**Four-gripper pneumatic tool for a six-axis robot**

**Who and why**
- Our automation team loads one machine line. One robot visit must exchange a raw and a finished disc and also carry a stem and a cap.
- We build two tools a year, one of them a spare.

**Parts to handle**
- Two discs, 155 mm diameter, up to 25 mm thick and 4 kg each. They are picked edge-on. One face is finished and must not be marked.
- One 14 mm stem, held over 17 mm, and one 26 mm cap, held over 10 mm. Each weighs up to 0.8 kg and is picked along its axis.
- The wrist adds up to 10 m/s² to gravity.
- Pulling a disc off its locators takes up to 350 N, edge-on.

**Room**
- Disc centres lie 120 mm inside an opening 250 mm wide and 80 mm high.
- Tool and parts swing within 460 mm of the wrist axis.
- Nothing stands more than 180 mm ahead of the robot flange.
- Tool mass: 15 kg at most.

**Connections**
- Flange ISO 9409-1-100-6-M8.
- Air at 6 bar, 7 bar at most, through one 8 mm tube; 24 V DC.
- Hoses and cables come from the forearm, which offers two M5 threads 60 mm apart.
- The wrist turns 200° one way and 90° the other.

**Safety and control**
- If air or power fails, every part stays held for 10 minutes.
- The controller must tell open, holding and shut-empty apart on each gripper. It must also know that the stem and cap are in place before their jaws close.

**Environment and upkeep**
- Coolant mist and fine chips, no direct jet.
- We need our own drawings of every wearing gripper piece, so that spares don't depend on one maker.

**Cost**
- Aim for €20,000 a tool, with no dedicated tooling.

## Design

### What the parts ask of the grip

A disc needs 4 kg × 19.8 m/s² = 79 N, and a small part 0.8 × 19.8 = 16 N. Pulling a disc off its locators takes 350 N, so that case sizes the large grippers.

### One opening, four grippers

| Layout | At the brief's limits | Result |
|---|---|---|
| All four point forward | Large noses reach 24 + 285 = 309 mm ahead of the flange; 180 allowed | Out |
| Large pair parallel, in the plate's plane | Two open finger pairs, 2 × 224 = 448 mm, face a 250 mm opening | Out |
| Large pair opposite each other | Fits, but a disc swap takes a 180° turn | Second |
| Large pair 90° apart, small pair forward | One gripper enters; a swap takes 90° | Chosen |

The disc centres lie 337 mm from the flange axis. At least 180 + 120 = 300 mm keeps the plate's edge outside the opening, and the swing allows 460 − 77.5 = 382 mm. Each large gripper sits 5 mm off its radial line, mirrored, so a swap also needs a 10 mm sideways correction.

The small pair is splayed 20° each way. Parallel, the cap jaws would stand 5 mm ahead of the stem jaws. Splayed, the idle gripper's jaws stay at least 34 mm behind the working tip.

### Getting 350 N from a 60 mm body

Each finger has a vee with 15° flanks. With friction of 0.1, the pair resists tan(15° + 5.7°) = 0.38 of the summed jaw force, so the jaws need about 930 N.

A piston pulls a wedge hook, whose two wings draw both jaws together. With 8 mm walls, a round bore would be 44 mm across and give about 825 N at the jaws, hence 312 N of pull. An oval bore of 56 × 44 mm passes:

- **Piston:** 1,935 mm² on the rod side × 0.6 MPa = 1,161 N, plus about 324 N from the spring.
- **Wedge:** 1,485 N / tan 35° = 2,120 N. Taking about half for friction leaves 1,050 N, or 397 N of pull. A 45° wedge would leave about 735 N, too little.
- **Travel:** 12 mm a jaw needs 12 / tan 35° = 17.1 mm of piston stroke.
- **Guide:** 525 N × 134 mm = 70 N·m tilts each jaw. Over 47 mm of engaged ribs this is about 4 MPa on average.
- **Finger:** at 7 bar, 595 N × 105 mm = 62 N·m. Even taken whole by the 19 × 12 mm that a screw seat leaves of the foot, that is 137 MPa; 7075-T6 yields at about 500 MPa. The swing of ±69 MPa compares with a fatigue strength of about 160 MPa.

The small grippers use the same mechanism. Their 26 × 18 mm pistons give 216 N, and the springs about 65 N. After wedge and friction, 200 N remains for 5 mm a jaw. Friction alone holds a stem along its axis against 18 N, which is the 16 N load plus about 2 N from the sprung feeler behind the stem. Friction grips are usually given at least twice their load, here 36 N, and round seats would hold only 200 × 0.1 = 20 N. Each shaped jaw therefore has a 60° vee. The flanks press with 200 / sin 30° = 400 N in all, which holds 40 N. The tilt, 100 N × 39 mm over 14 mm of engaged ribs, loads them with about 5 MPa on average. The part also sits 18.5 mm above the guide's middle, which adds a twist of 1.9 N·m.

### Holding on without air

At the grip point, the springs alone leave about 230 N on a large pair, which resists 87 N edge-on. A small pair keeps 46 N and resists about 9 N, so it would drop its part. A non-return valve in the supply tube therefore traps the air, and double-solenoid valves stay where they are without power.

The four valves ride on the plate. On the forearm they would send eight tubes through the moving wrist; here one 8 mm tube and two cables pass.

### Knowing what is held

Every jaw meets its work 2.5 mm from shut. Two switches per gripper trip at 1.25 mm from shut and 1.25 mm short of open. None on means shut-empty, one means holding and both mean open. A dead sensor supply also reads as shut-empty, even with a part held, so the controller must monitor that supply. In each small gripper's bracket arm, the arriving part pushes a sprung feeler 7 mm, which brings a steel land before a third switch.

### Light pieces, no dedicated tooling

The 12 mm aluminium plate weighs about 3.3 kg. In steel it would add about 6 kg and break the mass limit. Two tools a year and the cost aim rule out castings and moulds, so shapes suit stock cutters.

| Pieces | Material | Process |
|---|---|---|
| Plate, drilled block, forked bracket | 6061-T6 | Milled |
| Wrist adapter | 6061-T6 | Turned, drilled |
| Housings, pistons, bottom covers | 6061-T6, hard anodised | Milled; bores lapped |
| Switch holders | 6061-T6, black anodised | Milled |
| Base jaws, wedge hooks | 16MnCr5 | Milled, hardened, ground |
| Fingers, fingertips, shaped jaws | 7075-T6 | Milled |
| Finger pads | Acetal | Milled |
| Cams, flags, end plates, small top covers | S235, blackened | Milled or laser cut |
| Large top covers, spring seats | Stainless 304 | Laser cut |
| Feelers | 11SMnPb30, zinc plated | Turned |
| Tube channel | 5052-H32, 1.5 mm | Laser cut, bent |
| Springs; gaskets | Spring steel; NBR | Coiled; cut from sheet |

The acetal pads face the disc's finished side. The block at the plate's wide end has a 16 mm bore.

Valve terminal, ten-way sensor box, switches, fittings, conduit and standard hardware are bought. Complete grippers could be bought too, but then their wearing pieces would not be on our drawings.

### Tubes and leads

Four 6 mm tubes run through the edge channel to the large grippers, and four 4 mm tubes go straight to the small ones. The conduit makes a 100 mm radius loop over the wrist and slides through a holder on the forearm.

### Assembly and service

Jaws enter the housing first and the wedge hook drops between them. Rod ring, spring seat, spring and piston follow from below. A hand press holds the spring while the piston is screwed on.

Adapter and block go on the plate, then the large grippers with their fingers. The small pair is built on its bracket and fitted as a unit. Terminal, sensor box and conduit follow, and the channel closes over the laid tubes. Fingers and shaped jaws come off without opening a cylinder.

### Check against the brief

- **Volume:** met; two a year need only stock cutters.
- **Disc size:** met. The lips leave 27 mm for a 25 mm disc, and open noses clear it by 2.5 mm a side.
- **Stem and cap size:** met; the vees are cut for 14 mm and 26 mm, and hold 17 mm and 10 mm of length. Open, each flank clears the part by 1.25 mm.
- **Finished face:** to be tested; acetal touches it.
- **350 N pull:** to be tested; 397 N rests on the friction estimate.
- **Payload and acceleration:** to be tested. The stem's margin is 40 N to 18 N, but it rests on the friction estimates, so before release each small gripper must be pull-tested with an oily stem and cap.
- **Opening:** met; 224 mm wide with jaws open and 60 mm thick, for 250 × 80 mm, with the plate's edge 37 mm outside.
- **Swing:** met, 415 mm of 460 mm with a disc.
- **Forward reach:** met with empty jaws, 141 mm of 180 mm when open. A held stem or cap adds its own length: up to 51 mm of stem or 44 mm of cap may stand out of the jaws. The brief gives no lengths, so this stays open until we have asked for them.
- **Mass:** about 12 kg estimated; to be weighed.
- **Flange, air, voltage, forearm threads:** flange met, with six M8 screws on a 100 mm circle, a 63 mm spigot and an 8 mm dowel; threads met, two M5 at 60 mm; voltage met, all 24 V DC. Air comes through one 8 mm tube and the fittings take 10 bar, but the valve terminal's rating must still be confirmed for 7 bar.
- **Wrist turn:** estimated at 240° and 100°; to be tested.
- **Ten-minute hold:** missed if a tube bursts behind the non-return valve; otherwise to be tested for leakage. One non-return valve serves all four grippers, so a burst tube can cost more than one its air. Before release, each gripper's closing port needs its own pilot-operated non-return valve with a hand vent, then a ten-minute test with its tube off. Their room at the ports, and the pilot tubes that branch off the opening tubes, have still to be worked out; the model lacks these valves and vents.
- **Sensing:** trip points meet the logic; to be set and tested with parts.
- **Mist and chips:** to be tested. The jaw guides are not sealed and need cleaning and grease, at an interval still to be worked out.
- **Own drawings:** not met yet. The machined gripper pieces are modelled, but their drawings, with fits and hardness, have still to be made; seals are standard rings or cut sheet.
- **€20,000:** not costed. Stock cutters, flat blanks and bought valves serve it; making our own grippers costs shop hours, which must be added up with the bought parts before release.

design.py (build123d, millimetres) builds the pieces and their assembly, and ends with product, the parts list, where each made piece names the folder of its shop programs. Its other words: bodies: what moves as one, the first standing still; joins: how the copies of a body hold; joints: a tree, each at 0 in the pose drawn; stops: copies that meet at the end of a range; loops: pins that close a linkage; springs: their two ends; cables: drawn only; order: each copy with the way it comes from, and how far; show: about six seconds of the product at work; stands: false if it is held, hung or bolted down; mounted: what a wall, door or bench holds; along: threaded on before the wire is fixed; hosted: borne by the machine named in part_of; part_of: the larger machine; in_place: wound, tied or threaded where it sits; yearly: how many are made in a year; spec: the ratings, loads, sizes and flows of such a product; drives: what moves each axis; tools: tool points with their payload. Part 1 of 3:

FILE: design.py
"""Four-gripper pneumatic tool for a six-axis robot: two large and two small wedge-hook grippers on one plate."""

from math import cos, pi, radians, sin, sqrt, tan
from types import SimpleNamespace

from build123d import *


# The tool's frame: origin at the flange centre on the plate's front face, y into the robot, z toward the narrow end.
FLANGE_HEIGHT = 326.7  # over the lowest fingertip
X, Y, Z = Vector(1, 0, 0), Vector(0, 1, 0), Vector(0, 0, 1)

# Threads: diameter -> pitch, tap drill; clearance hole; cap screw head and key
G18 = 9.73  # G1/8, ISO 228
THREAD = {2: (0.4, 1.6), 2.5: (0.45, 2.05), 3: (0.5, 2.5), 4: (0.7, 3.3), 5: (0.8, 4.2), 6: (1, 5), 8: (1.25, 6.8), G18: (0.907, 8.8)}
FINE_M8 = (1, 7)
CLEAR = {2: 2.4, 2.5: 2.9, 3: 3.4, 4: 4.5, 5: 5.5, 6: 6.6, 8: 9}
HEAD = {2: (3.8, 1.5), 2.5: (4.5, 2), 3: (5.5, 2.5), 4: (7, 3), 5: (8.5, 4), 6: (10, 5), 8: (13, 6)}
LEAD = 0.3  # lead-in chamfer of seats
PRESS = 0.02  # a dowel's fast hole is so much smaller
SEAT_FLOOR = 0.2  # room under a centring sleeve

# Main plate
PLATE_T, PLATE_TOP, PLATE_BOTTOM = 12, 277, -171
PLATE_TOP_HALF, PLATE_SLOPE = 77, 15
PLATE_REACH = 180  # from the flange centre to the edges under the large grippers
WINDOW_AT, WINDOW_W, WINDOW_H, WINDOW_R = (-19, 210), 46, 40, 6
RELIEF, RELIEF_DEPTH, RELIEF_R = ((14, 120), (86, 120), (122, -16), (72, -16), (72, 30), (30, 72), (14, 72)), 6, 11  # pockets in the back
CONDUIT_AT, CONDUIT_HOLE, CONDUIT_SCREWS = (32, 222), 30, ((-26, 18), (26, -18))

# Robot flange, ISO 9409-1-100-6-M8
FLANGE_PCD, FLANGE_SPIGOT, FLANGE_DOWEL = 100, 63, 8
ADAPTER_D, ADAPTER_T, SPIGOT_H, PILOT_D, PILOT_H, SPIGOT_PLAY = 125, 12, 5, 16, 3, 0.03
WASHER_T = 1.6

# Drilled block at the wide end
BLOCK_W, BLOCK_H, BLOCK_T, BLOCK_BORE, BLOCK_PIN = 54, 32, 20, 16, 6
BLOCK_HOLE_X, BLOCK_HOLE_Z = 17.5, 7

# Tube channel, along the left edge
CHANNEL_W, CHANNEL_H, CHANNEL_T, CHANNEL_R = 36, 24, 1.5, 1.5
CHANNEL_FROM, CHANNEL_L = 44, 218  # along the edge from the plate's widest corner
CHANNEL_SCREWS, CHANNEL_THREAD = (20, 109, 198), 8.5  # its outer leg laps over the plate's edge and is screwed there
OUTLET_AT, OUTLET_W, OUTLET_L = 42, 16, 24
NOTCH_H, NOTCH_L, NOTCH_R = 17, 16, 3  # open corner of the inner leg, for the lead of G1's inner switch
GUARD_T, GUARD_L = 0.9, 4

# Both grippers: z along the fingers from the base, x along the jaws' travel; drawn shut
AIR = 6  # bar
WEDGE_ANGLE, RIB_ANGLE = 35, 15
FLANK_PLAY, GUIDE_GAP, WEDGE_PLAY, PISTON_PLAY, ROD_PLAY = 0.04, 0.15, 0.1, 0.1, 0.05
GASKET_T, GASKET_GROOVE, GASKET_IN = 1, 0.8, 0.6  # free, squeezed, and its edge from the bore
SEAL_T = 1  # ring under a piston screw's head, DIN 7603
WING_LEAD, SEAT_T, SEAT_PLAY = 0.5, 1, 0.4  # chamfer of the hook's wings; thickness and play of the spring's seat
GRIP = 2.5  # every jaw meets its work so far from shut, and its seat is cut there

L = SimpleNamespace(  # large gripper
    w=102, t=60, h=116, stroke=12, force=1050, peak=1190, opening=660, speed=130,
    seam=76.5, head_w=104, head_t=59, bevel=8, edge=0.8,
    cover_w=67, seat=9, cover_screw=4, cover_holes=(20.5, 25.5), cover_sink=4.6,
    port_x=28.5, port_z=24, duct_y=15, duct_d=4, cross_z=46,
    band=2.6, band_play=0.8, ear=9,  # of the gasket
    mount=8, mount_x=43, mount_z=35.5, mount_sink=12, sleeve=(12, 6),
    spare=(41, 22.5), label_holes=(-22, -32), label_z=72,
    bore=(56, 44), pilot=10.5, stop_d=26, piston=(12, 21), cord=3, groove=(2.55, 3.9),
    hub_d=20, hub_top=54, hub_step=(33.4, 3), rod=12, rod_end=52, rod_screw=6, screw_sink=6.5, screw_l=45, screw_seal=(10, 6.2),
    pocket_d=43.2, pocket_top=74.5, rod_cord=2, rod_groove=(15.3, 2.6),
    spring=dict(wire=4, outer=42, active_coils=5, free_length=83),  # 290 to 450 N, 500 to 780 MPa, 7 mm off solid
    well=(60, 15, 5.2), wedge=(52, 14, 7), wedge_z=(82, 96), wing=(3.3, 8.3, 14.3), mouth=0.5,
    jaw_x=(2, 81), jaw_z=(85, 124), jaw_w=18, rib_h=3.75, rib_w=4.6, ribs=(88, 95, 102), jaw_hole=(59, 117.5, 2),
    jaw_step=(17, 114.2), lid=(32, 38, 1.5), lid_y=14.5,
)
S = SimpleNamespace(  # small gripper
    w=40, t=26, h=66, stroke=5, force=200, peak=225, opening=140, speed=200,
    seam=47, head_w=35,
    seat=5.5, cover_screw=2.5, cover_holes=(14, 9.7), cover_sink=2.7, band=1.5, band_play=0.4,
    ports=((5, 10), (0, 38)), duct_d=2,
    mount=3, mount_x=16, mount_z=44, sleeve=(5, 4),
    bore=(26, 18), pilot=7, stop_d=12, piston=(10.5, 17.5), cord=1.5, groove=(1.25, 2),
    hub_d=10, hub_top=32, hub_step=(12.4, 1.5), rod=7, rod_end=30.5, rod_screw=3, screw_sink=3.3, screw_l=25, screw_seal=(6, 3.7),
    pocket_d=16.8, pocket_top=42, rod_cord=1.5, rod_groove=(9.5, 2),
    spring=dict(wire=1.6, outer=16, active_coils=5.5, free_length=36),  # 51 to 80 N, 520 to 820 MPa, 4 mm off solid
    well=(28, 9, 3.1), wedge=(24, 8, 3.6), wedge_z=(47.5, 55.5), wing=(1, 3.6, 6.2), mouth=0.3,
    jaw_x=(0.5, 18), jaw_z=(49, 79), jaw_w=11, rib_h=2, rib_w=2.2, ribs=(50.6, 55.2, 59.8),
    jaw_step=(8.5, 65.7), stub_w=8, stub_hole=72, lid=(35, 26, 1), lid_y=10.3,
)
for g in (L, S):
    g.lift = g.stroke / tan(radians(WEDGE_ANGLE))  # the piston's stroke
    g.ceiling = g.piston[1] + round(g.lift + 0.05, 1)  # stops the piston when the jaws are open
    g.floor = g.jaw_z[0] - GUIDE_GAP
    g.well_floor = g.wedge_z[0] - 0.5
    g.rod_seal = g.pocket_top + g.rod_groove[1] / 2
    g.spring_top = g.pocket_top - SEAT_T
    g.spring_l = g.spring_top - g.piston[1]
    g.thrust = AIR / 10 * g.bore[1] * (g.bore[0] - g.bore[1] + pi / 4 * g.bore[1])  # of the air under the piston
    g.rod_thread = g.piston[0] + g.screw_sink + g.screw_l - g.rod_end + 2 * THREAD[g.rod_screw][0]

LARGE_ANGLE, LARGE_BASE, LARGE_OFFSET = 45, 108, 5  # off straight down; base face from the flange centre; sideways
SMALL_ANGLE, SMALL_BASE, SMALL_OFFSET = 20, 30, 32.3  # the same, off the flange's axis

# Large fingers, in the gripper's frame
FINGER_IN, FINGER_OUT, FOOT_W, FOOT_T, ARM_T = 0.5, 100, 30, 12, 14
ARM_ROOT_W, ARM_W, ARM_TAPER, ARM_R, FOOT_R = 30, 20, (180, 198), 5.5, 2
ARM_NOSE = ((74, 285), (68, 281))  # curls inward
FINGER_HOLES, FINGER_SINK, FINGER_SLEEVE = (9, 25, 41), 6.2, (10, 4)  # the first hole is for a wider setting
TIP_FROM, TIP_TO, TIP_W, TIP_T, TIP_LIP, TIP_R, LIP_LEAD = 199, 259, 30, 8, 4, 2, 1.5
TIP_SCREW_PITCH, TIP_DOWEL = 40, 4
PAD_T, PAD_LIP = 16, 7
INSERT_D, INSERT_KNURL, INSERT_L, INSERT_HEAD, INSERT_PLAY = 6.4, 6.5, 9.5, (8, 1), 0.2  # heat-set, M5: its knurl, drawn at its mean diameter, melts into the hole, and its head lies flush
TIP_X, TIP_Z = FINGER_OUT - ARM_W / 2, (TIP_FROM + TIP_TO) / 2
# A vee between the lips centres a disc on four lines; the open noses pass it by 2.5 a side, and the open lips by 4.5
WORK_D, VEE_ANGLE, VEE_HALF, VEE_R = 155, 15, 23, 2
VEE_ROOT = WORK_D / 2 / cos(radians(VEE_ANGLE)) - GRIP

# Jaw switches: none on is shut and empty, or a dead rail; one on is gripping; both on is open
SHORT_OF_GRIP = GRIP / 2  # the first switch comes on so far before the work's size, and the second as far before the open stop
SWITCH_EDGE = 1.5  # an M8 switch lets go when the cam's end is so far past its axis

# Switches of the large grippers: normally closed, so each comes on as its cam leaves it
HOLDER_H, HOLDER_W, HOLDER_L, HOLDER_Z, HOLDER_AXIS, HOLDER_SLIT = 15, 21, 16, 67.5, 8.5, 1
HOLDER_SCREW_Y, HOLDER_SCREW_Z, HOLDER_SINK = 6.6, 4, 3
CAM_T, CAM_W, CAM_TOP, CAM_SCREW, CAM_GAP = 3, 10, 98, 93, 1
CAM_SET, CAM_CLAMPS, CAM_NOTCH = 1.5, (70, 77), 45  # a cam is set so far either way and clamped through a slot; its room in the housing
SHORT_CAM, LONG_CAM = (L.w / 2 + HOLDER_AXIS + SWITCH_EDGE - trip for trip in (GRIP - SHORT_OF_GRIP, L.stroke - SHORT_OF_GRIP))  # their inner ends
SWITCH_L, LONG_SWITCH_L = 40, 48

# Switches of the small grippers: normally open, so each comes on as its step of the flag covers half its face
FLAG_T, FLAG_Z, FLAG_W, FLAG_SCREWS, FLAG_FOOT = 2, (47.7, 66.8), 24, ((3.2, 56), (-3.2, 60)), 3
FLAG_THREAD = 3.7  # depth of the screws' threads in the jaw's end, which stays soft
CLIP_H, CLIP_W, CLIP_L, CLIP_Z, CLIP_PITCH, CLIP_SINK, CLIP_CLAMP = 14, 23, 16, 33.5, 9.5, 2.7, 11.2
CLIP_RELIEF = 1  # off the threaded side, so that the workpiece switch's nuts turn above it
MINI_D, MINI_L, MINI_GAP, MINI_H, MINI_Y, MINI_SET = 4, 22, 0.4, 6, 5.6, 1.5  # a switch is set so far either way in its slot
FLAG_STEPS = [S.w / 2 + MINI_H - trip for trip in (GRIP - SHORT_OF_GRIP, S.stroke - SHORT_OF_GRIP)]

# Shaped jaws of the small grippers, in the gripper's frame with y up; a seat is a vee for its work's diameter
SHAPED_X, SHAPED_Z, SHAPED_LOW, WORK_AXIS, SHAPED_SINK = (7.5, 18), (67.5, 84), -8.5, 18.5, 3.2
SEAT_ANGLE, SEAT_ROOM, SEAT_R = 30, 0.4, 2  # each flank off the jaws' travel; room between work and root; the root's corners
PIN_JAW = SimpleNamespace(top=28, crown=11, gap=0.5, heel=(2.3, 2), nose_low=9, nose_x=7, nose_z=94, seat=14, seat_depth=17, slot=(5, 7.7, 13.3))
CUP_JAW = SimpleNamespace(top=32.5, gap=3.5, nose_low=4.5, brow=93, nose_x=13.5, nose_z=99, seat=26, seat_depth=10)

# Forked bracket of the small grippers
BRACKET_T, BRACKET_TIP, BRACKET_CROTCH = 11, 96.5, 31
BRACKET_SCREWS, BRACKET_DOWELS, BRACKET_DOWEL = (-40, 0, 40), (-20, 20), 4
CROSS_HOLE, CROSS_HOLE_AT = 4.2, 84
PROBE_AT, PROBE_TIP, PROBE_THREAD = 67, 4.2, 17  # the workpiece switch
KEEPER_L, KEEPER_SEAT = 16, (9, 2.2)  # an M5 screw in the front cross hole keeps the feeler in

# A sprung feeler in each arm, in the gripper's frame: the work pushes it in, and its middle land comes before the switch
FEELER_D, FEELER_NECK, FEELER_BORE, FEELER_TRAVEL, FEELER_PUSH = 6, 3, 6.2, 8, 7
FEELER_REAR, FEELER_WAIST = 27, (32, 42)
FEELER_GROOVE = (CROSS_HOLE_AT - SMALL_BASE - 5 / 2, CROSS_HOLE_AT - SMALL_BASE + 5 / 2 + FEELER_TRAVEL)
FEELER_SPRING, FEELER_SPRING_L = dict(wire=0.4, outer=5.4, active_coils=12, free_length=24), 18  # 1 to 2.4 N
FEELER_SEAT = FEELER_REAR - FEELER_SPRING_L  # where the spring meets the drill's cone
FEELER_DEPTH = BRACKET_TIP - SMALL_BASE - FEELER_SEAT - (FEELER_BORE - FEELER_SPRING["outer"]) / 2 / tan(radians(59))
for j in (PIN_JAW, CUP_JAW):
    j.feeler = j.nose_z - j.seat_depth + FEELER_PUSH  # its tip, at rest

# Valve terminal
SLICE, SLICES, SLICE_GASKET, VALVE_END, VALVE_D, VALVE_H, VALVE_Z = 10, 4, 0.3, 16, 73, 53, 127
VALVE_PORTS, FITTING_H, COLLAR_T, COLLAR_SLEEVE = (-50, -31), 12, 2, 4
VALVE_CAP, VALVE_LID, LID_D, LID_BEVEL, LID_SCREW = 13, 11, 58, 6, (33, -70, -20.5)
VALVE_SCREW_X, VALVE_SCREW_Z = 28, (8, 45)
GALLERIES, GALLERY_Z, SPOOL_Z, COILS = (-57, -38, -19), 44, 28, (-55, -19)
TIE_RODS, SUPPLY_AT, EXHAUST_AT = ((-64, 33), (-26, 4), (-8, 33)), (-57, 44), (-37, 32)
SILENCER_W, SILENCER_H, SILENCER_SCREW, SILENCER_SEAMS = 23, 45, (-51, -66), (3, 39)
PLATE_DIMPLES = ((-68.5, 24), (-63, 6), (-11, 5))
SUBD_W, SUBD_T, SUBD_H, SUBD_AT = 52, 20, 38, (3, -29)

# Sensor box, along the right edge
BOX_FROM, BOX_L, BOX_W, BOX_H, BOX_IN = 67, 190, 38, 19, 2
BOX_FIRST, BOX_PITCH, BOX_ROWS, BOX_ROW = 9.5, 23.5, 5, 10.25
HOOD_L, HOOD_H, GLAND_L, LATCH_AT, LATCH_RIBS = 68, 36, 27, 161, 24
NUT_L, PLUG_L, PLUG_D, TAG_CLIP, TIE_W = 9, 21, 9.6, 6, 2.5
PLUG_CORE = ((6.4, 2), (7.6, 4))  # neck and collar that keep a plug's ring captive

# Throttle elbows and small elbows: height of the tube's axis, reach to the collar
THROTTLE_AXIS, THROTTLE_REACH, THROTTLE_H = 17, 22, 26
ELBOW_AXIS, ELBOW_REACH = 9, 17
SUPPLY_AXIS, SUPPLY_REACH = 16, 25

# Conduit
CONDUIT_D, CONDUIT_BORE, CORRUGATION, GROOVE_DEPTH, SNAP_BARB, SNAP_W = 34.5, 28, 4, 1.6, 0.6, 2.4
BEND_NECK, BEND_R, BEND_SOCKET, BEND_FLANGE, BEND_SWIVEL = 65, 28, 20, 5, 65  # the flange, and the outlet's angle off straight down
# A loop over the wrist lets axis 6 turn 240 degrees one way, and 100 the other as 100 mm slide through the holder
CONDUIT_LEG, CONDUIT_WAY, CONDUIT_R = 217, [(-176, 363, 144), (61, 226, 229), (122, 225, 267), (158, 251, 267)], 100
GUIDE_W, GUIDE_UP, GUIDE_DOWN, GUIDE_FOOT, GUIDE_PLAY = 48, 33, 28, 44, 1  # the holder on the forearm
CHECK_D, CHECK_L, CHECK_FROM, CHECK_DEPTH = 13.5, 55, 4, 18  # non-return valve in the elbow's neck
SUPPLY_LANE, VALVE_LANE, BOX_LANE = (-5, 4), (0, -6.5), (7, 4.5)  # tube and cables, off the conduit's centre


def unit(angle):
    return Vector(cos(radians(angle)), 0, sin(radians(angle)))


def on(point, out):
    """A place on a face, with z pointing out of it."""
    return Plane(point, z_dir=out).location


def aimed(point, out, way):
    return Plane(point, x_dir=way, z_dir=out).location


def spot(place, x=0, y=0, z=0):
    return (place * Pos(x, y, z)).position


def heading(place, way):
    return spot(place, *way) - place.position


def corners(x, y):
    return [(x, y), (-x, y), (-x, -y), (x, -y)]


# Places in the tool's frame; left (G1, G4) before right (G2, G3)
TOOL = Pos(0, 0, FLANGE_HEIGHT)
SIDES = (-1, 1)
LARGE = [Rot(0, s * (180 - LARGE_ANGLE), 0) * Pos(-s * LARGE_OFFSET, -L.t / 2, LARGE_BASE) for s in SIDES]
SMALL_Z = PLATE_TOP - BRACKET_T - S.t / 2
ARMS = [Pos(0, 0, SMALL_Z) * Rot(0, 0, s * SMALL_ANGLE) * Rot(90, 0, 0) * Pos(s * SMALL_OFFSET, 0, SMALL_BASE) for s in SIDES]  # y up
SMALL = [ARMS[0], ARMS[1] * Rot(0, 0, 180)]  # both have their ports inward
JAWS = [Pos(), Rot(0, 0, 180)]
CORNER_Z = (PLATE_TOP_HALF + PLATE_TOP * tan(radians(PLATE_SLOPE)) - PLATE_REACH * sqrt(2)) / (1 + tan(radians(PLATE_SLOPE)))
CORNER_X = PLATE_REACH * sqrt(2) + CORNER_Z
LEFT_EDGE, RIGHT_EDGE = (Pos(s * CORNER_X, 0, CORNER_Z) * Rot(0, -s * PLATE_SLOPE, 0) for s in SIDES)
CHANNEL = LEFT_EDGE * Pos(-CHANNEL_T, 0, CHANNEL_FROM)
CHANNEL_HOLES = [on((CHANNEL_T, PLATE_T / 2, z), -X) for z in CHANNEL_SCREWS]
BOX = RIGHT_EDGE * Pos(-BOX_IN - BOX_W / 2, 0, BOX_FROM)
BLOCK = Pos(0, 0, PLATE_BOTTOM + BLOCK_H / 2)
VALVE = Pos(0, 0, VALVE_Z)
BRACKET_Z = PLATE_TOP - BRACKET_T / 2
BEND = Pos(CONDUIT_AT[0], PLATE_T, CONDUIT_AT[1])

RING = [unit(60 * k) * FLANGE_PCD / 2 for k in range(6)]
BLOCK_SCREWS = [(-BLOCK_HOLE_X, BLOCK_HOLE_Z), (BLOCK_HOLE_X, -BLOCK_HOLE_Z)]
BOX_PORTS = [(x, BOX_FIRST + k * BOX_PITCH) for k in range(BOX_ROWS) for x in (BOX_ROW, -BOX_ROW)]
BOX_SCREWS = [BOX_FIRST, BOX_FIRST + (BOX_ROWS - 1) * BOX_PITCH]
SLICE_X = [(k - (SLICES - 1) / 2) * SLICE for k in range(SLICES)]
STACK = (SLICES * SLICE + SLICE_GASKET) / 2
HOLDERS = [Pos(L.w / 2, 0, HOLDER_Z), Pos(-L.w / 2, 0, HOLDER_Z) * Rot(0, 180, 0)]
CLIP = Pos(-S.w / 2, 0, CLIP_Z) * Rot(0, 0, 180)
CLIPS = [SMALL[0] * CLIP, SMALL[1] * CLIP * Rot(180, 0, 0)]  # both have their clamp screw's head down
PADS = [Pos(0, 0, TIP_Z), Pos(0, 0, TIP_Z) * Rot(0, 180, 0)]
PROBES = [arm * on((s * PROBE_TIP, WORK_AXIS, PROBE_AT - SMALL_BASE), X * -s) for s, arm in zip(SIDES, ARMS)]
KEEPERS = [arm * on((s * S.w / 2, WORK_AXIS, CROSS_HOLE_AT - SMALL_BASE), X * s) for s, arm in zip(SIDES, ARMS)]
FEELERS = [arm * Pos(0, WORK_AXIS, 0) for arm in ARMS]


# ---------------------------------------------------------------- holes

def hole_shape(steps, lead, point):
    outline, top = [(0, 0)], 0
    for k, (d, depth) in enumerate(steps):
        outline += [(d / 2 + lead, 0), (d / 2, -lead)] if lead and not k else [(d / 2, -top)]
        outline.append((d / 2, -depth))
        top = depth
    with BuildPart() as shape:
        with BuildSketch(Plane.XZ):
            Polygon(*outline, (0, -top - point * steps[-1][0] / 2 / tan(radians(59))), align=None)
        revolve(axis=Axis.Z)
    return shape.part


def holes(places, *steps, lead=0, point=False):
    """Stepped holes (diameter, depth) in the piece being built; point leaves the drill's cone."""
    shape = hole_shape(steps, lead, point)
    with Locations(*places):
        add(shape, mode=Mode.SUBTRACT)


def thread(d, depth):
    """The steps of a blind tapped hole."""
    pitch, core = THREAD[d]
    return (d, depth), (core, round(depth + 2.5 * pitch, 1))


def tapped(places, d, depth):
    holes(places, *thread(d, depth), point=True)


def seat(sleeve):
    return sleeve[0], sleeve[1] / 2 + SEAT_FLOOR


# ---------------------------------------------------------------- frame

def make_main_plate():
    def on_front(points):
        return [on((p.X, 0, p.Z), -Y) for p in points]

    def on_back(points):
        return [on((x, PLATE_T, z), Y) for x, z in points]

    right = [(PLATE_REACH * sqrt(2) + PLATE_BOTTOM, PLATE_BOTTOM), (CORNER_X, CORNER_Z), (PLATE_TOP_HALF, PLATE_TOP)]
    with BuildPart() as plate:
        with BuildSketch(Plane.XZ) as outline:
            Polygon(*right, *[(-x, z) for x, z in reversed(right)], align=None)
            fillet(outline.vertices(), 2)
            with Locations(WINDOW_AT):
                RectangleRounded(WINDOW_W, WINDOW_H, WINDOW_R, mode=Mode.SUBTRACT)
        extrude(amount=-PLATE_T)
        with BuildSketch(Plane.XZ.offset(-PLATE_T)) as pockets:
            Polygon(*reversed(RELIEF), align=None)
            fillet(pockets.vertices(), RELIEF_R)
            mirror(about=Plane.YZ)
        extrude(amount=RELIEF_DEPTH, mode=Mode.SUBTRACT)
        holes(on_front([BEND.position]), (CONDUIT_HOLE, PLATE_T), lead=1)
        holes(on_front(RING), (CLEAR[8], PLATE_T))
        holes(on_back([(0, FLANGE_PCD / 2)]), (FLANGE_DOWEL, PLATE_T), lead=LEAD)
        holes(on_front([Vector()]), (9.5, 5.4), (CLEAR[5], PLATE_T))
        holes(on_back([(0, 0)]), (PILOT_D, PILOT_H + SEAT_FLOOR), lead=0.5)
        holes(on_front(spot(g, s * L.mount_x, 0, L.mount_z) for g in LARGE for s in SIDES), seat(L.sleeve), (L.mount, PLATE_T), lead=LEAD)
        holes(on_front(spot(BLOCK, x, 0, z) for x, z in BLOCK_SCREWS), (5, PLATE_T))
        holes(on_front(spot(BLOCK, -x, 0, z) for x, z in BLOCK_SCREWS), (BLOCK_PIN - PRESS, PLATE_T), lead=LEAD)
        holes(on_front(spot(BOX, 0, 0, z) for z in BOX_SCREWS), (4, PLATE_T))
        tapped([CHANNEL * hole for hole in CHANNEL_HOLES], 4, CHANNEL_THREAD)
        tapped(on_back((CONDUIT_AT[0] + x, CONDUIT_AT[1] + z) for x, z in CONDUIT_SCREWS), 4, 8.2)
        holes(on_back((s * VALVE_SCREW_X, VALVE_Z + z) for s in SIDES for z in VALVE_SCREW_Z), (CLEAR[4], PLATE_T))
        holes(on_back((x, BRACKET_Z) for x in BRACKET_SCREWS), (CLEAR[5], PLATE_T))
        holes(on_front(Vector(x, 0, BRACKET_Z) for x in BRACKET_DOWELS), (BRACKET_DOWEL - PRESS, PLATE_T), lead=LEAD)
    return plate.part


def make_wrist_adapter():
    """Spacer between plate and robot, z toward the robot"""
    with BuildPart() as adapter:
        with BuildSketch(Plane.XZ) as section:
            pilot, spigot, rim = (PILOT_D - SPIGOT_PLAY) / 2, (FLANGE_SPIGOT - SPIGOT_PLAY) / 2, ADAPTER_D / 2
            Polygon((0, -PILOT_H), (pilot, -PILOT_H), (pilot, 0), (rim, 0), (rim, ADAPTER_T), (spigot, ADAPTER_T), (spigot, ADAPTER_T + SPIGOT_H), (0, ADAPTER_T + SPIGOT_H), align=None)
            chamfer([v for v in section.vertices() if v.X > 1 and (v.X > rim - 1 or not 0 <= v.Y <= ADAPTER_T)], 0.5)
        revolve(axis=Axis.Z)
        holes([on((p.X, p.Z, 0), -Z) for p in RING], (CLEAR[8], ADAPTER_T))
        holes([on((0, -FLANGE_PCD / 2, 0), -Z)], (FLANGE_DOWEL - PRESS, ADAPTER_T), lead=LEAD)
        tapped([on((0, 0, -PILOT_H), -Z)], 5, 14)
    return adapter.part


def make_drilled_block():
    with BuildPart() as block:
        Box(BLOCK_W, BLOCK_T, BLOCK_H, align=(Align.CENTER, Align.MAX, Align.CENTER))
        holes([on((0, -BLOCK_T, 0), -Y)], (BLOCK_BORE, BLOCK_T), lead=0.5)
        holes([on((x, -BLOCK_T, z), -Y) for x, z in BLOCK_SCREWS], (CLEAR[5], BLOCK_T))
        holes([on((-x, 0, z), Y) for x, z in BLOCK_SCREWS], (BLOCK_PIN, BLOCK_T), lead=LEAD)
    return block.part


def channel_section(more=0, short=0):
    """The bent U; more thickens it on both sides, and short lifts its legs off the plate."""
    with BuildSketch(mode=Mode.PRIVATE) as section:
        for inset, radius, mode in ((-more, CHANNEL_R + CHANNEL_T + more, Mode.ADD), (CHANNEL_T + more, CHANNEL_R - more, Mode.SUBTRACT)):
            with Locations((inset, inset - CHANNEL_H)):
                RectangleRounded(CHANNEL_W - 2 * inset, 2 * CHANNEL_H, radius, align=Align.MIN, mode=mode)
        with Locations((CHANNEL_W / 2, -short)):
            Rectangle(2 * CHANNEL_W, 2 * CHANNEL_H, align=(Align.CENTER, Align.MIN), mode=Mode.SUBTRACT)
    return section.sketch


def make_tube_channel():
    with BuildPart() as channel:
        with BuildSketch():
            add(channel_section())
            Rectangle(CHANNEL_T, PLATE_T, align=Align.MIN)
        extrude(amount=CHANNEL_L)
        holes([hole * Pos(0, 0, CHANNEL_T) for hole in CHANNEL_HOLES], (CLEAR[4], CHANNEL_T))
        with BuildSketch(Plane.XZ.offset(CHANNEL_H)):
            with Locations((CHANNEL_W / 2, OUTLET_AT)):
                SlotOverall(OUTLET_L, OUTLET_W, rotation=90)
        extrude(amount=-CHANNEL_T, mode=Mode.SUBTRACT)
        with BuildSketch(Plane.YZ.offset(CHANNEL_W)):
            RectangleRounded(2 * NOTCH_H, 2 * NOTCH_L, NOTCH_R)
        extrude(amount=-CHANNEL_T, mode=Mode.SUBTRACT)
    return channel.part


def make_forked_bracket():
    """In the tool's frame."""
    def plan(across, along):
        a = radians(SMALL_ANGLE)
        return along * sin(a) + across * cos(a), across * sin(a) - along * cos(a)

    inner, outer, slant = SMALL_OFFSET - S.w / 2, SMALL_OFFSET + S.w / 2, tan(radians(SMALL_ANGLE))
    right = [plan(inner, BRACKET_CROTCH / cos(radians(SMALL_ANGLE)) + inner * slant), plan(inner, BRACKET_TIP), plan(outer, BRACKET_TIP), plan(outer, outer * slant)]
    with BuildPart() as bracket:
        with BuildSketch(Plane.XY.offset(PLATE_TOP)) as outline:
            Polygon(*right, *[(-x, y) for x, y in reversed(right)], align=None)
            fillet([v for v in outline.vertices() if abs(v.Y + BRACKET_CROTCH) < 0.01], 5.5)
        extrude(amount=-BRACKET_T)
        tapped([on((x, 0, BRACKET_Z), Y) for x in BRACKET_SCREWS], 5, 14.5)
        holes([on((x, 0, BRACKET_Z), Y) for x in BRACKET_DOWELS], (BRACKET_DOWEL, 10), lead=LEAD, point=True)
        holes(KEEPERS, KEEPER_SEAT, (5, S.w / 2 - 0.5))
        for s, arm in zip(SIDES, ARMS):
            holes([arm * on((x * S.mount_x, S.t / 2, S.mount_z), -Y) for x in SIDES], seat(S.sleeve), (CLEAR[S.mount], BRACKET_T), lead=LEAD)
            holes([arm * on((s * S.w / 2, WORK_AXIS, along - SMALL_BASE), X * s) for along in (PROBE_AT, CROSS_HOLE_AT)], (CROSS_HOLE, S.w))
            holes([arm * on((0, WORK_AXIS, BRACKET_TIP - SMALL_BASE), Z)], (FEELER_BORE, FEELER_DEPTH), lead=0.5, point=True)
            holes([arm * on((s * S.w / 2, WORK_AXIS, PROBE_AT - SMALL_BASE), X * s)], (8, PROBE_THREAD), (FINE_M8[1], PROBE_THREAD + 2.5), point=True)
    return bracket.part


def feeler(j):
    """Its waist lies before the switch at rest, and the keeper's tip runs in its groove"""
    with BuildPart() as pin:
        with BuildSketch(Plane.XZ) as section:
            with Locations((0, FEELER_REAR)):
                Rectangle(FEELER_D / 2, j.feeler - FEELER_REAR, align=Align.MIN)
            chamfer(section.vertices().group_by(Axis.X)[-1], 0.5)
            for start, end in (FEELER_WAIST, FEELER_GROOVE):
                with Locations((FEELER_NECK / 2, start)):
                    Rectangle(FEELER_D, end - start, align=Align.MIN, mode=Mode.SUBTRACT)
        revolve(axis=Axis.Z)
    return pin.part


def make_long_feeler():
    return feeler(CUP_JAW)


def make_short_feeler():
    return feeler(PIN_JAW)


def coil(spring, length):
    return make_sleeve(spring["outer"], spring["outer"] - 2 * spring["wire"], length)


def make_feeler_spring():
    return coil(FEELER_SPRING, FEELER_SPRING_L)


# ---------------------------------------------------------------- the gripper's mechanism, in two sizes

def guide_section(g, top, gap=0, play=0):
    """(y, z) round a base jaw with three trapezoid ribs a side; with gap and play, round its guide."""
    slope, side = tan(radians(RIB_ANGLE)), g.jaw_w / 2 + gap
    root = g.rib_w / 2 - gap * slope + play / cos(radians(RIB_ANGLE))
    tip = root - g.rib_h * slope
    half = [(side, g.jaw_z[0] - gap)]
    for z in g.ribs:
        half += [(side, z - root), (side + g.rib_h, z - tip), (side + g.rib_h, z + tip), (side, z + root)]
    half.append((side, top))
    return half + [(-y, z) for y, z in reversed(half)]


def slant(g):
    """Square to the right wing: x runs up the slope, y across the gripper, z out from the wedge's top centre."""
    return Plane((0, 0, g.wedge_z[1]), x_dir=unit(90 + WEDGE_ANGLE), z_dir=unit(WEDGE_ANGLE))


def slanted_band(g, low, high, width, y=0, turn=0):
    with Locations(Rot(0, 0, turn) * slant(g).location * Pos(0, y, low)):
        Box(2 * g.h, width, high - low, align=(Align.CENTER, Align.CENTER, Align.MIN), mode=Mode.SUBTRACT)


def cylinder_and_guide(g):
    """Cuts the oval bore, spring pocket, rod guide, wedge well and ribbed guide into a housing"""
    with BuildPart(mode=Mode.PRIVATE) as room:
        with BuildSketch(Plane.XY.offset(g.seat)):
            SlotOverall(*g.bore)
        extrude(amount=g.ceiling - g.seat)
        with BuildSketch(Plane.XY.offset(g.seat)):  # lead-in for the piston's ring
            SlotOverall(g.bore[0] + 2 * tan(radians(30)), g.bore[1] + 2 * tan(radians(30)))
        with BuildSketch(Plane.XY.offset(g.seat + 1)):
            SlotOverall(*g.bore)
        loft()
        with Locations((0, 0, g.ceiling)):
            Cylinder(g.pocket_d / 2, g.pocket_top - g.ceiling, align=(Align.CENTER, Align.CENTER, Align.MIN))
        with BuildSketch(Plane.XY.offset(g.well_floor)):
            RectangleRounded(*g.well)
        extrude(amount=g.floor - g.well_floor)
        with BuildSketch(Plane.YZ):
            Polygon(*guide_section(g, g.h, GUIDE_GAP, FLANK_PLAY), align=None)
        extrude(amount=g.w, both=True)
        for s in SIDES:  # lead-in for the jaws
            for more in (0, g.mouth):
                with BuildSketch(Plane.YZ.offset(s * (g.head_w / 2 - g.mouth + more))):
                    Polygon(*guide_section(g, g.h, GUIDE_GAP + more, FLANK_PLAY + more), align=None)
            loft(ruled=True)
    add(room.part, mode=Mode.SUBTRACT)
    holes([on((0, 0, g.well_floor), Z)], (g.rod, g.well_floor - g.pocket_top), lead=LEAD)
    holes([on((0, 0, g.pocket_top), -Z)], g.rod_groove, lead=LEAD)  # open below: the spring's seat shuts the rod ring in
    tapped([on((x, y, g.seat), -Z) for x, y in corners(*g.cover_holes)], g.cover_screw, 2 * g.cover_screw + 1.5)


def make_large_housing():
    with BuildPart() as housing:
        Box(L.w, L.t, L.seam, align=(Align.CENTER, Align.CENTER, Align.MIN))
        chamfer(housing.edges().filter_by(Axis.Z), L.edge)
        with BuildSketch(Plane.YZ):
            side, top = L.head_t / 2, L.head_t / 2 - L.bevel * tan(radians(30))
            Polygon((-side, L.seam), (side, L.seam), (side, L.h - L.bevel), (top, L.h), (-top, L.h), (-side, L.h - L.bevel), align=None)
        extrude(amount=L.head_w / 2, both=True)
        Box(L.cover_w, L.t, L.seat, align=(Align.CENTER, Align.CENTER, Align.MIN), mode=Mode.SUBTRACT)
        cylinder_and_guide(L)
        with BuildSketch(Plane.XY.offset(L.well_floor)):  # room for the cams
            with Locations(*[(s * L.head_w / 2, 0) for s in SIDES]):
                RectangleRounded(L.head_w - 2 * CAM_NOTCH, *L.well[1:])
        extrude(amount=L.floor - L.well_floor, mode=Mode.SUBTRACT)
        with BuildSketch(Plane.XY.offset(L.h)):
            RectangleRounded(L.lid[0] + 0.4, L.lid[1] + 0.4, 3.2)
        extrude(amount=-L.lid[2], mode=Mode.SUBTRACT)
        tapped([on((0, s * L.lid_y, L.h - L.lid[2]), Z) for s in SIDES], 3, 7.5)
        # Air: the port at -x leads under the piston and opens, the port at +x leads over it and shuts
        holes([on((s * L.port_x, -L.t / 2, L.port_z), -Y) for s in SIDES], *thread(G18, 7), (3, L.t / 2 - L.duct_y), point=True)
        holes([on((-L.port_x, -L.duct_y, L.seat), -Z)], (L.duct_d, L.port_z + 2 - L.seat), point=True)
        holes([on((L.port_x, -L.duct_y, L.seat), -Z)], (L.duct_d, L.cross_z - L.seat), point=True)
        holes([on((L.w / 2, -L.duct_y, L.cross_z), X)], (5, 7), (THREAD[5][1], L.w / 2 - 11), point=True)
        with BuildSketch(Plane.XY.offset(L.seat)):
            SlotCenterPoint((-L.port_x + 8, -L.duct_y + 5), (-L.port_x, -L.duct_y), L.duct_d + 1)
        extrude(amount=L.piston[0] - L.seat, mode=Mode.SUBTRACT)
        holes([on((0, s * L.head_t / 2, L.ribs[1]), Y * s) for s in SIDES], *thread(5, 6.5), (2.5, (L.head_t - L.jaw_w) / 2 - 3))  # purge ports
        # Fixings: two M8 on sleeves through the side, and a spare pattern in base and top
        holes([on((s * L.mount_x, -L.t / 2, L.mount_z), -Y) for s in SIDES], (14, L.mount_sink), (CLEAR[L.mount], L.t))
        holes([on((s * L.mount_x, L.t / 2, L.mount_z), Y) for s in SIDES], seat(L.sleeve), lead=LEAD)
        holes([on((x, y, 0), -Z) for x, y in corners(*L.spare)[1::2]], seat(FINGER_SLEEVE), *thread(6, 14), point=True)
        tapped([on((x, y, 0), -Z) for x, y in corners(*L.spare)[::2]], 6, 14)
        holes([on((x, y, L.h), Z) for x, y in corners(*L.spare)], (11, L.bevel + 1), *thread(6, L.bevel + 12), point=True)
        tapped([on((x, -L.t / 2, L.label_z), -Y) for x in L.label_holes], 3, 5)
        tapped([h * on((0, -HOLDER_SCREW_Y, s * HOLDER_SCREW_Z), X) for h in HOLDERS for s in SIDES], 3, 9)
    return housing.part


def make_small_housing():
    with BuildPart() as housing:
        with Locations((0, 0, S.seat)):
            Box(S.w, S.t, S.seam - S.seat, align=(Align.CENTER, Align.CENTER, Align.MIN))
            Box(S.head_w, S.t, S.h - S.seat, align=(Align.CENTER, Align.CENTER, Align.MIN))
        cylinder_and_guide(S)
        tapped([on((0, s * S.lid_y, S.h), Z) for s in SIDES], 2, 5)
        for (y, z), depth in zip(S.ports, (11, 14)):  # the lower port opens, the upper one shuts
            holes([on((S.w / 2, y, z), X)], (5, 4.7), (THREAD[5][1], 6), (S.duct_d, depth))
        for s in SIDES:  # seats and threads on both faces, so that one housing serves left and right
            holes([on((x * S.mount_x, s * S.t / 2, S.mount_z), Y * s) for x in SIDES], seat(S.sleeve), *thread(S.mount, 10), lead=LEAD, point=True)
        tapped([CLIP * on((0, 0, s * CLIP_PITCH / 2), X) for s in SIDES], 2.5, 6.5)
    return housing.part


def base_jaw(g):
    """A ribbed bar with a slanted T-slot for one wing of the wedge"""
    (core, lip, back), (_, wide, neck) = g.wing, g.wedge
    with BuildPart(mode=Mode.PRIVATE) as jaw:
        with BuildSketch(Plane.YZ.offset(g.jaw_x[0])):
            Polygon(*guide_section(g, g.jaw_z[1]), align=None)
        extrude(amount=g.jaw_x[1] - g.jaw_x[0])
        slanted_band(g, -g.h, core + 2 * GUIDE_GAP, wide + 2 * GUIDE_GAP)
        slanted_band(g, core, back, neck + 2 * GUIDE_GAP)
        slanted_band(g, lip, back, wide + 2 * GUIDE_GAP)
    return jaw.part


def make_large_base_jaw():
    with BuildPart() as jaw:
        add(base_jaw(L))
        with Locations((L.jaw_step[0], 0, L.jaw_step[1])):  # slides under the top cover
            Box(L.w, L.t, L.h, align=(Align.MAX, Align.CENTER, Align.MIN), mode=Mode.SUBTRACT)
        holes([on((x, 0, L.jaw_z[1]), Z) for x in FINGER_HOLES[1:]], seat(FINGER_SLEEVE), *thread(6, 12.5), lead=LEAD, point=True)
        tapped([on((x, 0, L.jaw_z[0]), -Z) for x in CAM_CLAMPS], 3, 6.5)
        x, z, d = L.jaw_hole
        holes([on((x, L.jaw_w / 2, z), Y)], (d, L.jaw_w))
    return jaw.part


def make_small_base_jaw():
    with BuildPart() as jaw:
        add(base_jaw(S))
        with BuildSketch(Plane.XY.offset(S.jaw_step[1])):  # leaves the stub for the shaped jaw
            Rectangle(2 * S.w, S.t)
            Rectangle(2 * S.jaw_step[0], S.stub_w, mode=Mode.SUBTRACT)
        extrude(amount=S.h, mode=Mode.SUBTRACT)
        holes([on((S.jaw_step[0], 0, S.stub_hole), X)], (3, S.jaw_step[0]))
        tapped([on((S.jaw_x[1], y, z), X) for y, z in FLAG_SCREWS], 2, FLAG_THREAD)
    return jaw.part


def wedge_hook(g):
    """Two T-shaped wings on a rod"""
    (core, lip, back), (length, wide, neck), (low, high) = g.wing, g.wedge, g.wedge_z
    with BuildPart() as wedge:
        with Locations((0, 0, low)):
            Box(length, wide, high - low, align=(Align.CENTER, Align.CENTER, Align.MIN))
        for turn in (0, 180):
            slanted_band(g, back - WEDGE_PLAY, g.h, wide, turn=turn)
            for s in SIDES:
                slanted_band(g, core, lip + WEDGE_PLAY, wide, s * (wide + neck) / 2, turn)
        sole = wedge.faces().sort_by(Axis.Z)[0].edges()
        chamfer([*sole.group_by(Axis.X)[0], *sole.group_by(Axis.X)[1], *sole.group_by(Axis.X)[-2], *sole.group_by(Axis.X)[-1]], WING_LEAD)
        with Locations((0, 0, g.rod_end)):
            Cylinder((g.rod - ROD_PLAY) / 2, low - g.rod_end, align=(Align.CENTER, Align.CENTER, Align.MIN))
        chamfer(wedge.edges().sort_by(Axis.Z)[0], 0.6)
        tapped([on((0, 0, g.rod_end), -Z)], g.rod_screw, g.rod_thread)
    return wedge.part


def make_large_wedge_hook():
    return wedge_hook(L)


def make_small_wedge_hook():
    return wedge_hook(S)


def oval(g, less):
    return g.bore[0] - 2 * less, g.bore[1] - 2 * less


def piston(g):
    """An oval piston whose hub reaches up through the spring"""
    (low, high), (groove_deep, groove_w) = g.piston, g.groove
    with BuildPart() as part:
        with BuildSketch(Plane.XY.offset(low)):
            SlotOverall(*oval(g, PISTON_PLAY))
        extrude(amount=high - low)
        chamfer(part.faces().sort_by(Axis.Z)[-1].edges(), LEAD)
        with BuildSketch(Plane.XY.offset((low + high) / 2)):
            SlotOverall(*g.bore)
            SlotOverall(*oval(g, groove_deep), mode=Mode.SUBTRACT)
        extrude(amount=groove_w / 2, both=True, mode=Mode.SUBTRACT)
        with Locations((0, 0, high)):
            Cylinder(g.hub_d / 2, g.hub_top - high, align=(Align.CENTER, Align.CENTER, Align.MIN))
            Cylinder(g.hub_step[0] / 2, g.hub_step[1], align=(Align.CENTER, Align.CENTER, Align.MIN))  # centres the spring
        holes([on((0, 0, g.hub_top), Z)], (g.rod, g.hub_top - g.rod_end), lead=LEAD)
        holes([on((0, 0, low), -Z)], (g.screw_seal[0] + 0.5, g.screw_sink + SEAL_T), (CLEAR[g.rod_screw], g.hub_top - low))
    return part.part


def make_large_piston():
    return piston(L)


def make_small_piston():
    return piston(S)


def bottom_cover(g, width, ducts=()):
    """It seats metal to metal round the gasket's groove; its oval pilot enters the bore, and its boss stops the piston."""
    with BuildPart(mode=Mode.PRIVATE) as cover:
        Box(width, g.t, g.seat, align=(Align.CENTER, Align.CENTER, Align.MIN))
        with BuildSketch(Plane.XY.offset(g.seat)):
            SlotOverall(*oval(g, -GASKET_IN - g.band - g.band_play))
            for x, y in ducts:
                SlotCenterPoint((1.2 * x, y), (x, y), g.ear + 2 * g.band_play)
        extrude(amount=-GASKET_GROOVE, mode=Mode.SUBTRACT)
        with BuildSketch():
            SlotOverall(*oval(g, PISTON_PLAY))
        extrude(amount=g.pilot)
        chamfer(cover.faces().sort_by(Axis.Z)[-1].edges(), LEAD)
        Cylinder(g.stop_d / 2, g.piston[0], align=(Align.CENTER, Align.CENTER, Align.MIN))
        holes([on((x, y, 0), -Z) for x, y in corners(*g.cover_holes)], (CLEAR[g.cover_screw], g.seat))
    return cover.part


def make_large_bottom_cover():
    with BuildPart() as cover:
        add(bottom_cover(L, L.cover_w - 0.2, corners(L.port_x, L.duct_y)))
        with BuildSketch():  # pockets for the screw heads, open to the side
            for x, y in corners(*L.cover_holes):
                SlotCenterPoint((x, y * 1.2), (x, y), 8)
        extrude(amount=L.cover_sink, mode=Mode.SUBTRACT)
        holes([on((x, y, 0), -Z) for x, y in corners(L.port_x, L.duct_y)], (3, L.seat))  # hose-free ports, plugged
    return cover.part


def make_small_bottom_cover():
    with BuildPart() as cover:
        add(bottom_cover(S, S.w))
        holes([on((x, y, 0), -Z) for x, y in corners(*S.cover_holes)], (4.8, S.cover_sink))
    return cover.part


def gasket(g, ducts=()):
    """A band round the bore, with an ear round each duct"""
    with BuildPart() as sheet:
        with BuildSketch():
            SlotOverall(*oval(g, -GASKET_IN - g.band))
            for duct in ducts:
                with Locations(duct):
                    Circle(g.ear / 2)
                    Circle(1.5, mode=Mode.SUBTRACT)
            SlotOverall(*oval(g, -GASKET_IN), mode=Mode.SUBTRACT)
        extrude(amount=GASKET_T)
    return sheet.part


def make_large_gasket():
    return gasket(L, corners(L.port_x, L.duct_y))


def make_small_gasket():
    return gasket(S)


def make_large_top_cover():
    with BuildPart() as lid:
        with BuildSketch():
            RectangleRounded(*L.lid[:2], 3)
            with Locations((0, L.lid_y), (0, -L.lid_y)):
                Circle(CLEAR[3] / 2, mode=Mode.SUBTRACT)
        extrude(amount=L.lid[2])
    return lid.part


def make_small_top_cover():
    with BuildPart() as lid:
        with BuildSketch():
            RectangleRounded(*S.lid[:2], 1)
            RectangleRounded(2 * (S.jaw_step[0] + S.stroke) + 1.4, S.stub_w + 1, 0.5, mode=Mode.SUBTRACT)
            with Locations((0, S.lid_y), (0, -S.lid_y)):
                Circle(CLEAR[2] / 2, mode=Mode.SUBTRACT)
        extrude(amount=S.lid[2])
    return lid.part


def spring(g):
    """Shuts the jaws and gives a quarter of the grip; when the supply fails, the air behind the non-return valve gives the rest"""
    return coil(g.spring, g.spring_l)


def make_large_spring():
    return spring(L)


def make_small_spring():
    return spring(S)


def spring_seat(g):
    """Takes the spring's upper end, and shuts the rod ring's groove"""
    return make_sleeve(g.pocket_d - SEAT_PLAY, g.rod + 1.5 * SEAT_PLAY, SEAT_T)


def make_large_spring_seat():
    return spring_seat(L)


def make_small_spring_seat():
    return spring_seat(S)


# ---------------------------------------------------------------- switch holders and cams

def make_switch_holder():
    """A slit clamp for an M8 switch; x points away from the housing."""
    with BuildPart() as holder:
        Box(HOLDER_H, HOLDER_W, HOLDER_L, align=(Align.MIN, Align.CENTER, Align.CENTER))
        holes([on((HOLDER_AXIS, 0, HOLDER_L / 2), Z)], (8, HOLDER_L), lead=LEAD)
        with Locations((HOLDER_AXIS, 0, 0)):
            Box(HOLDER_SLIT, HOLDER_W, HOLDER_L, align=(Align.CENTER, Align.MIN, Align.CENTER), mode=Mode.SUBTRACT)
        holes([on((HOLDER_H, -HOLDER_SCREW_Y, s * HOLDER_SCREW_Z), X) for s in SIDES], (5.8, HOLDER_SINK), (CLEAR[3], HOLDER_H))
        holes([on((HOLDER_H, HOLDER_SCREW_Y, 0), X)], (5.8, HOLDER_SINK), (CLEAR[3], HOLDER_H - HOLDER_AXIS), (3, HOLDER_H))
    return holder.part


def switch_cam(start):
    """Slides under the jaw; the screw in its leg sets it, and two in its slot clamp it."""
    end, under = L.jaw_x[1] + CAM_SET, L.jaw_z[0]
    with BuildPart() as cam:
        with BuildSketch(Plane.XZ):
            Polygon((start, under - CAM_T), (end + CAM_T, under - CAM_T), (end + CAM_T, CAM_TOP), (end, CAM_TOP), (end, under), (start, under), align=None)
        extrude(amount=CAM_W / 2, both=True)
        with BuildSketch(Plane.XY.offset(under)):
            with Locations((sum(CAM_CLAMPS) / 2, 0)):
                SlotCenterToCenter(CAM_CLAMPS[1] - CAM_CLAMPS[0] + 2 * CAM_SET, CLEAR[3])
        extrude(amount=-CAM_T, mode=Mode.SUBTRACT)
        holes([on((end + CAM_T, 0, CAM_SCREW), X)], (4, CAM_T))
    return cam.part


def make_short_switch_cam():
    return switch_cam(SHORT_CAM)


def make_long_switch_cam():
    return switch_cam(LONG_CAM)


def make_end_plate():
    """Rides on a small base jaw and shuts the guide's end."""
    with BuildPart() as plate:
        with BuildSketch(Plane.YZ.offset(S.jaw_x[1])):
            with Locations((0, sum(FLAG_Z) / 2)):
                RectangleRounded(FLAG_W, FLAG_Z[1] - FLAG_Z[0], 1)
            with Locations(*FLAG_SCREWS):
                Circle(CLEAR[2] / 2, mode=Mode.SUBTRACT)
        extrude(amount=FLAG_T)
    return plate.part


def make_flag_plate():
    """The outer jaw's end plate, with a foot in two steps that runs over the switches."""
    with BuildPart() as plate:
        add(make_end_plate())
        for s, edge in zip(SIDES, FLAG_STEPS):
            with Locations((S.jaw_x[1], s * (FLAG_W / 2 - 1) / 2, FLAG_Z[0])):
                Box(edge - S.jaw_x[1], FLAG_W / 2 - 1, FLAG_FOOT, align=(Align.MIN, Align.CENTER, Align.MIN))
    return plate.part


def make_twin_switch_holder():
    """Each switch slides along the jaws' travel in its slot, and one screw draws both slits shut; x points away from the housing."""
    with BuildPart() as holder:
        with Locations((0, CLIP_RELIEF / 2, 0)):
            Box(CLIP_H, CLIP_W - CLIP_RELIEF, CLIP_L, align=(Align.MIN, Align.CENTER, Align.CENTER))
        with BuildSketch():
            with Locations(*[(MINI_H, s * MINI_Y) for s in SIDES]):
                SlotCenterToCenter(2 * MINI_SET, MINI_D)
                Rectangle(CLIP_H, HOLDER_SLIT, align=(Align.MIN, Align.CENTER))
        extrude(amount=CLIP_L / 2, both=True, mode=Mode.SUBTRACT)
        holes([on((CLIP_H, 0, s * CLIP_PITCH / 2), X) for s in SIDES], (4.8, CLIP_SINK), (CLEAR[2.5], CLIP_H))
        holes([on((CLIP_CLAMP, CLIP_W / 2, 0), Y)], (CLEAR[2.5], CLIP_W / 2 + MINI_Y), (2.5, CLIP_W))
    return holder.part


# ---------------------------------------------------------------- fingers

TIP_HOLES = [TIP_Z + s * TIP_SCREW_PITCH / 2 for s in SIDES]
FOOT_TOP = L.jaw_z[1] + FOOT_T
INSERT_SEAT = (INSERT_HEAD[0] + INSERT_PLAY, INSERT_HEAD[1])

def make_cranked_finger():
    root, slim = FINGER_OUT - ARM_ROOT_W, FINGER_OUT - ARM_W
    upper, lower = [(VEE_ROOT - VEE_HALF * tan(radians(VEE_ANGLE)), TIP_Z - s * VEE_HALF) for s in SIDES]  # the vee's crests
    hollows = [(slim, TIP_TO), (VEE_ROOT, TIP_Z), (slim, ARM_TAPER[1]), (root, FOOT_TOP)]
    with BuildPart() as finger:
        with BuildSketch(Plane.XZ) as outline:
            Polygon((FINGER_IN, L.jaw_z[1]), (FINGER_OUT, L.jaw_z[1]), (FINGER_OUT, TIP_TO), *ARM_NOSE, hollows[0], upper, hollows[1], lower,
                    hollows[2], (root, ARM_TAPER[0]), hollows[3], (FINGER_IN, FOOT_TOP), align=None)
            for points, radius in ((hollows, ARM_R), ((upper, lower), VEE_R)):
                fillet([outline.vertices().sort_by_distance(point)[0] for point in points], radius)
        extrude(amount=FOOT_W / 2, both=True)
        with BuildSketch(Plane.YZ):  # thins the arm from both sides
            with Locations(*[(s * (ARM_T + FOOT_W) / 2, FOOT_TOP + TIP_TO / 2) for s in SIDES]):
                RectangleRounded(FOOT_W, TIP_TO, FOOT_R)
        extrude(amount=FINGER_OUT, mode=Mode.SUBTRACT)
        holes([on((x, 0, FOOT_TOP), Z) for x in FINGER_HOLES], (11, FINGER_SINK), (CLEAR[6], FOOT_T))
        holes([on((x, 0, L.jaw_z[1]), -Z) for x in FINGER_HOLES], seat(FINGER_SLEEVE), lead=LEAD)
        holes([on((TIP_X, -ARM_T / 2, z), -Y) for z in TIP_HOLES], (CLEAR[5], ARM_T))
        holes([on((TIP_X, -ARM_T / 2, TIP_Z), -Y)], (TIP_DOWEL - PRESS, ARM_T), lead=LEAD)
    return finger.part


def make_fingertip():
    """Its lip and the pad's lip take the workpiece's rim between them."""
    face, lip, slim = -ARM_T / 2, FINGER_OUT - TIP_W, FINGER_OUT - ARM_W
    with BuildPart() as tip:
        with BuildSketch() as section:
            Polygon((lip, face - TIP_T), (FINGER_OUT, face - TIP_T), (FINGER_OUT, face), (slim, face), (slim, face - TIP_T + TIP_LIP), (lip, face - TIP_T + TIP_LIP), align=None)
            fillet(section.vertices().group_by(Axis.X)[1].sort_by(Axis.Y)[0], TIP_R)
            chamfer(section.vertices().group_by(Axis.X)[0], LIP_LEAD)
        extrude(amount=(TIP_TO - TIP_FROM) / 2, both=True)
        holes([on((TIP_X, face - TIP_T, z - TIP_Z), -Y) for z in TIP_HOLES], (CLEAR[5], TIP_T), lead=(11.6 - CLEAR[5]) / 2)
        holes([on((TIP_X, face, 0), Y)], (TIP_DOWEL, 5.5), lead=LEAD, point=True)
    return tip.part


def make_finger_pad():
    """The heads of its two inserts bear on the finger, so the screws clamp metal only."""
    face, lip, slim = ARM_T / 2, FINGER_OUT - TIP_W, FINGER_OUT - ARM_W
    with BuildPart() as pad:
        with BuildSketch() as section:
            Polygon((slim, face), (FINGER_OUT, face), (FINGER_OUT, face + PAD_T), (lip, face + PAD_T), (lip, face + PAD_T - PAD_LIP), (slim, face + PAD_T - PAD_LIP), align=None)
            chamfer(section.vertices().group_by(Axis.X)[0], LIP_LEAD)
        extrude(amount=(TIP_TO - TIP_FROM) / 2, both=True)
        holes([on((TIP_X, face, z - TIP_Z), -Y) for z in TIP_HOLES], INSERT_SEAT, (INSERT_D, INSERT_L + 2), point=True)
        holes([on((TIP_X, face, 0), -Y)], (TIP_DOWEL, 7), lead=LEAD, point=True)
    return pad.part


def vee_seat(j, length):
    """Its flanks press on the work with twice the jaw's force; the root stays clear."""
    slope = tan(radians(SEAT_ANGLE))
    apex, root = j.seat / 2 / sin(radians(SEAT_ANGLE)) - GRIP, j.seat / 2 + SEAT_ROOM - GRIP
    wide, narrow = apex * slope, (apex - root) * slope
    with BuildPart(mode=Mode.PRIVATE) as room:
        with BuildSketch(Plane.XY.offset(j.nose_z)) as section:
            Polygon((0, WORK_AXIS - wide), (root, WORK_AXIS - narrow), (root, WORK_AXIS + narrow), (0, WORK_AXIS + wide), align=None)
            fillet(section.vertices().group_by(Axis.X)[-1], SEAT_R)
        extrude(amount=-length)
    add(room.part, mode=Mode.SUBTRACT)


def jaw_fixing():
    """The key slot for the base jaw's stub, and the screw's hole."""
    with Locations((S.jaw_step[0], 0, 0)):
        Box(S.w, S.stub_w + 0.05, 2 * SHAPED_Z[1], align=(Align.MAX, Align.CENTER, Align.CENTER), mode=Mode.SUBTRACT)
    holes([on((SHAPED_X[1], 0, S.stub_hole), X)], (6, SHAPED_SINK), (CLEAR[3], SHAPED_X[1]))


def make_right_pin_jaw():
    """G3's jaw: a tapered nose with a vee for a stem."""
    j, (inner, outer), (rear, front) = PIN_JAW, SHAPED_X, SHAPED_Z
    with BuildPart() as jaw:
        with BuildSketch(Plane.XY.offset(rear)):
            Polygon((inner, SHAPED_LOW), (outer, SHAPED_LOW), (outer, j.top - outer + j.crown), (j.crown, j.top), (j.gap, j.top), (j.gap, j.nose_low), (inner, j.nose_low), align=None)
        extrude(amount=front - rear)
        with BuildSketch(Plane.XZ.offset(-j.top)):
            Polygon((j.gap, front), (j.crown, front), (j.nose_x, j.nose_z), (j.gap, j.nose_z), align=None)
        extrude(amount=j.top - j.nose_low)
        vee_seat(j, j.nose_z - rear)
        with Locations((j.heel[0], 0, rear)):  # clears the top cover's screw
            Box(outer, 3 * j.top, 2 * j.heel[1], align=(Align.MAX, Align.CENTER, Align.CENTER), mode=Mode.SUBTRACT)
        with Locations((j.slot[2], j.slot[0], front)):
            Box(outer, j.slot[1] - j.slot[0], 2 * front, align=(Align.MAX, Align.MIN, Align.CENTER), mode=Mode.SUBTRACT)
        jaw_fixing()
    return jaw.part


def make_left_pin_jaw():
    with BuildPart() as jaw:
        add(mirror(make_right_pin_jaw(), Plane.YZ, mode=Mode.PRIVATE))
    return jaw.part


def make_right_cup_jaw():
    """G4's jaw: a wide vee with a floor for a cap."""
    j, (inner, outer), (rear, front) = CUP_JAW, SHAPED_X, SHAPED_Z
    with BuildPart() as jaw:
        with Locations((inner, SHAPED_LOW, rear)):
            Box(outer - inner, j.nose_low - SHAPED_LOW, front - rear, align=Align.MIN)
        with BuildSketch(Plane.XZ.offset(-j.top)):
            Polygon((j.gap, rear), (outer, rear), (outer, j.brow), (j.nose_x, j.nose_z), (j.gap, j.nose_z), align=None)
        extrude(amount=j.top - j.nose_low)
        vee_seat(j, j.seat_depth)
        jaw_fixing()
    return jaw.part


def make_left_cup_jaw():
    with BuildPart() as jaw:
        add(mirror(make_right_cup_jaw(), Plane.YZ, mode=Mode.PRIVATE))
    return jaw.part


# ---------------------------------------------------------------- bought: standard parts

UP = (Align.CENTER, Align.CENTER, Align.MIN)
DOWN = (Align.CENTER, Align.CENTER, Align.MAX)


def hexagon(top, across, depth, mode=Mode.ADD):
    with BuildPart(mode=Mode.PRIVATE) as prism:
        with BuildSketch(Plane.XY.offset(top)):
            RegularPolygon(across / 2, 6, major_radius=False)
        extrude(amount=-depth)
    add(prism.part, mode=mode)


def make_cap_screw(d, length):
    with BuildPart() as screw:
        Cylinder(HEAD[d][0] / 2, d, align=UP)
        Cylinder(d / 2, length, align=DOWN)
        chamfer([screw.edges().sort_by(Axis.Z)[k] for k in (0, -1)], d / 10)
        hexagon(d, HEAD[d][1], 0.55 * d, Mode.SUBTRACT)
    return screw.part


def make_button_screw(d, length):
    with BuildPart() as screw:
        Cylinder(0.95 * d, 0.55 * d, align=UP)
        fillet(screw.edges().sort_by(Axis.Z)[-1], 0.48 * d)
        Cylinder(d / 2, length, align=DOWN)
        hexagon(0.55 * d, HEAD[d][1] - 0.5, d / 3, Mode.SUBTRACT)
    return screw.part


def make_sunk_screw(d, length):
    with BuildPart() as screw:
        Cone(d / 2, 1.12 * d, 0.62 * d, align=DOWN)
        Cylinder(d / 2, length, align=DOWN)
        hexagon(0, 0.6 * d, 0.44 * d, Mode.SUBTRACT)
    return screw.part


def make_set_screw(d, length):
    with BuildPart() as screw:
        Cylinder(d / 2, length, align=DOWN)
        chamfer(screw.edges().sort_by(Axis.Z)[0], 0.12 * d)
        hexagon(0, d / 2, 0.39 * length, Mode.SUBTRACT)
    return screw.part


def make_sleeve(outside, bore, length, lead=0):
    with BuildPart() as sleeve:
        Cylinder(outside / 2, length, align=UP)
        if lead:
            chamfer(sleeve.edges().filter_by(GeomType.CIRCLE), lead)
        if bore:
            Cylinder(bore / 2, length, align=UP, mode=Mode.SUBTRACT)
    return sleeve.part


def make_dowel(d, length):
    return make_sleeve(d, 0, length, d / 10)


def make_centring_sleeve(size, screw):
    return make_sleeve(size[0] - 0.01, screw + 0.2, size[1], LEAD)


def make_thin_nut():
    with BuildPart() as nut:
        hexagon(4, 13, 4)
        Cylinder(4, 4, align=UP, mode=Mode.SUBTRACT)
    return nut.part
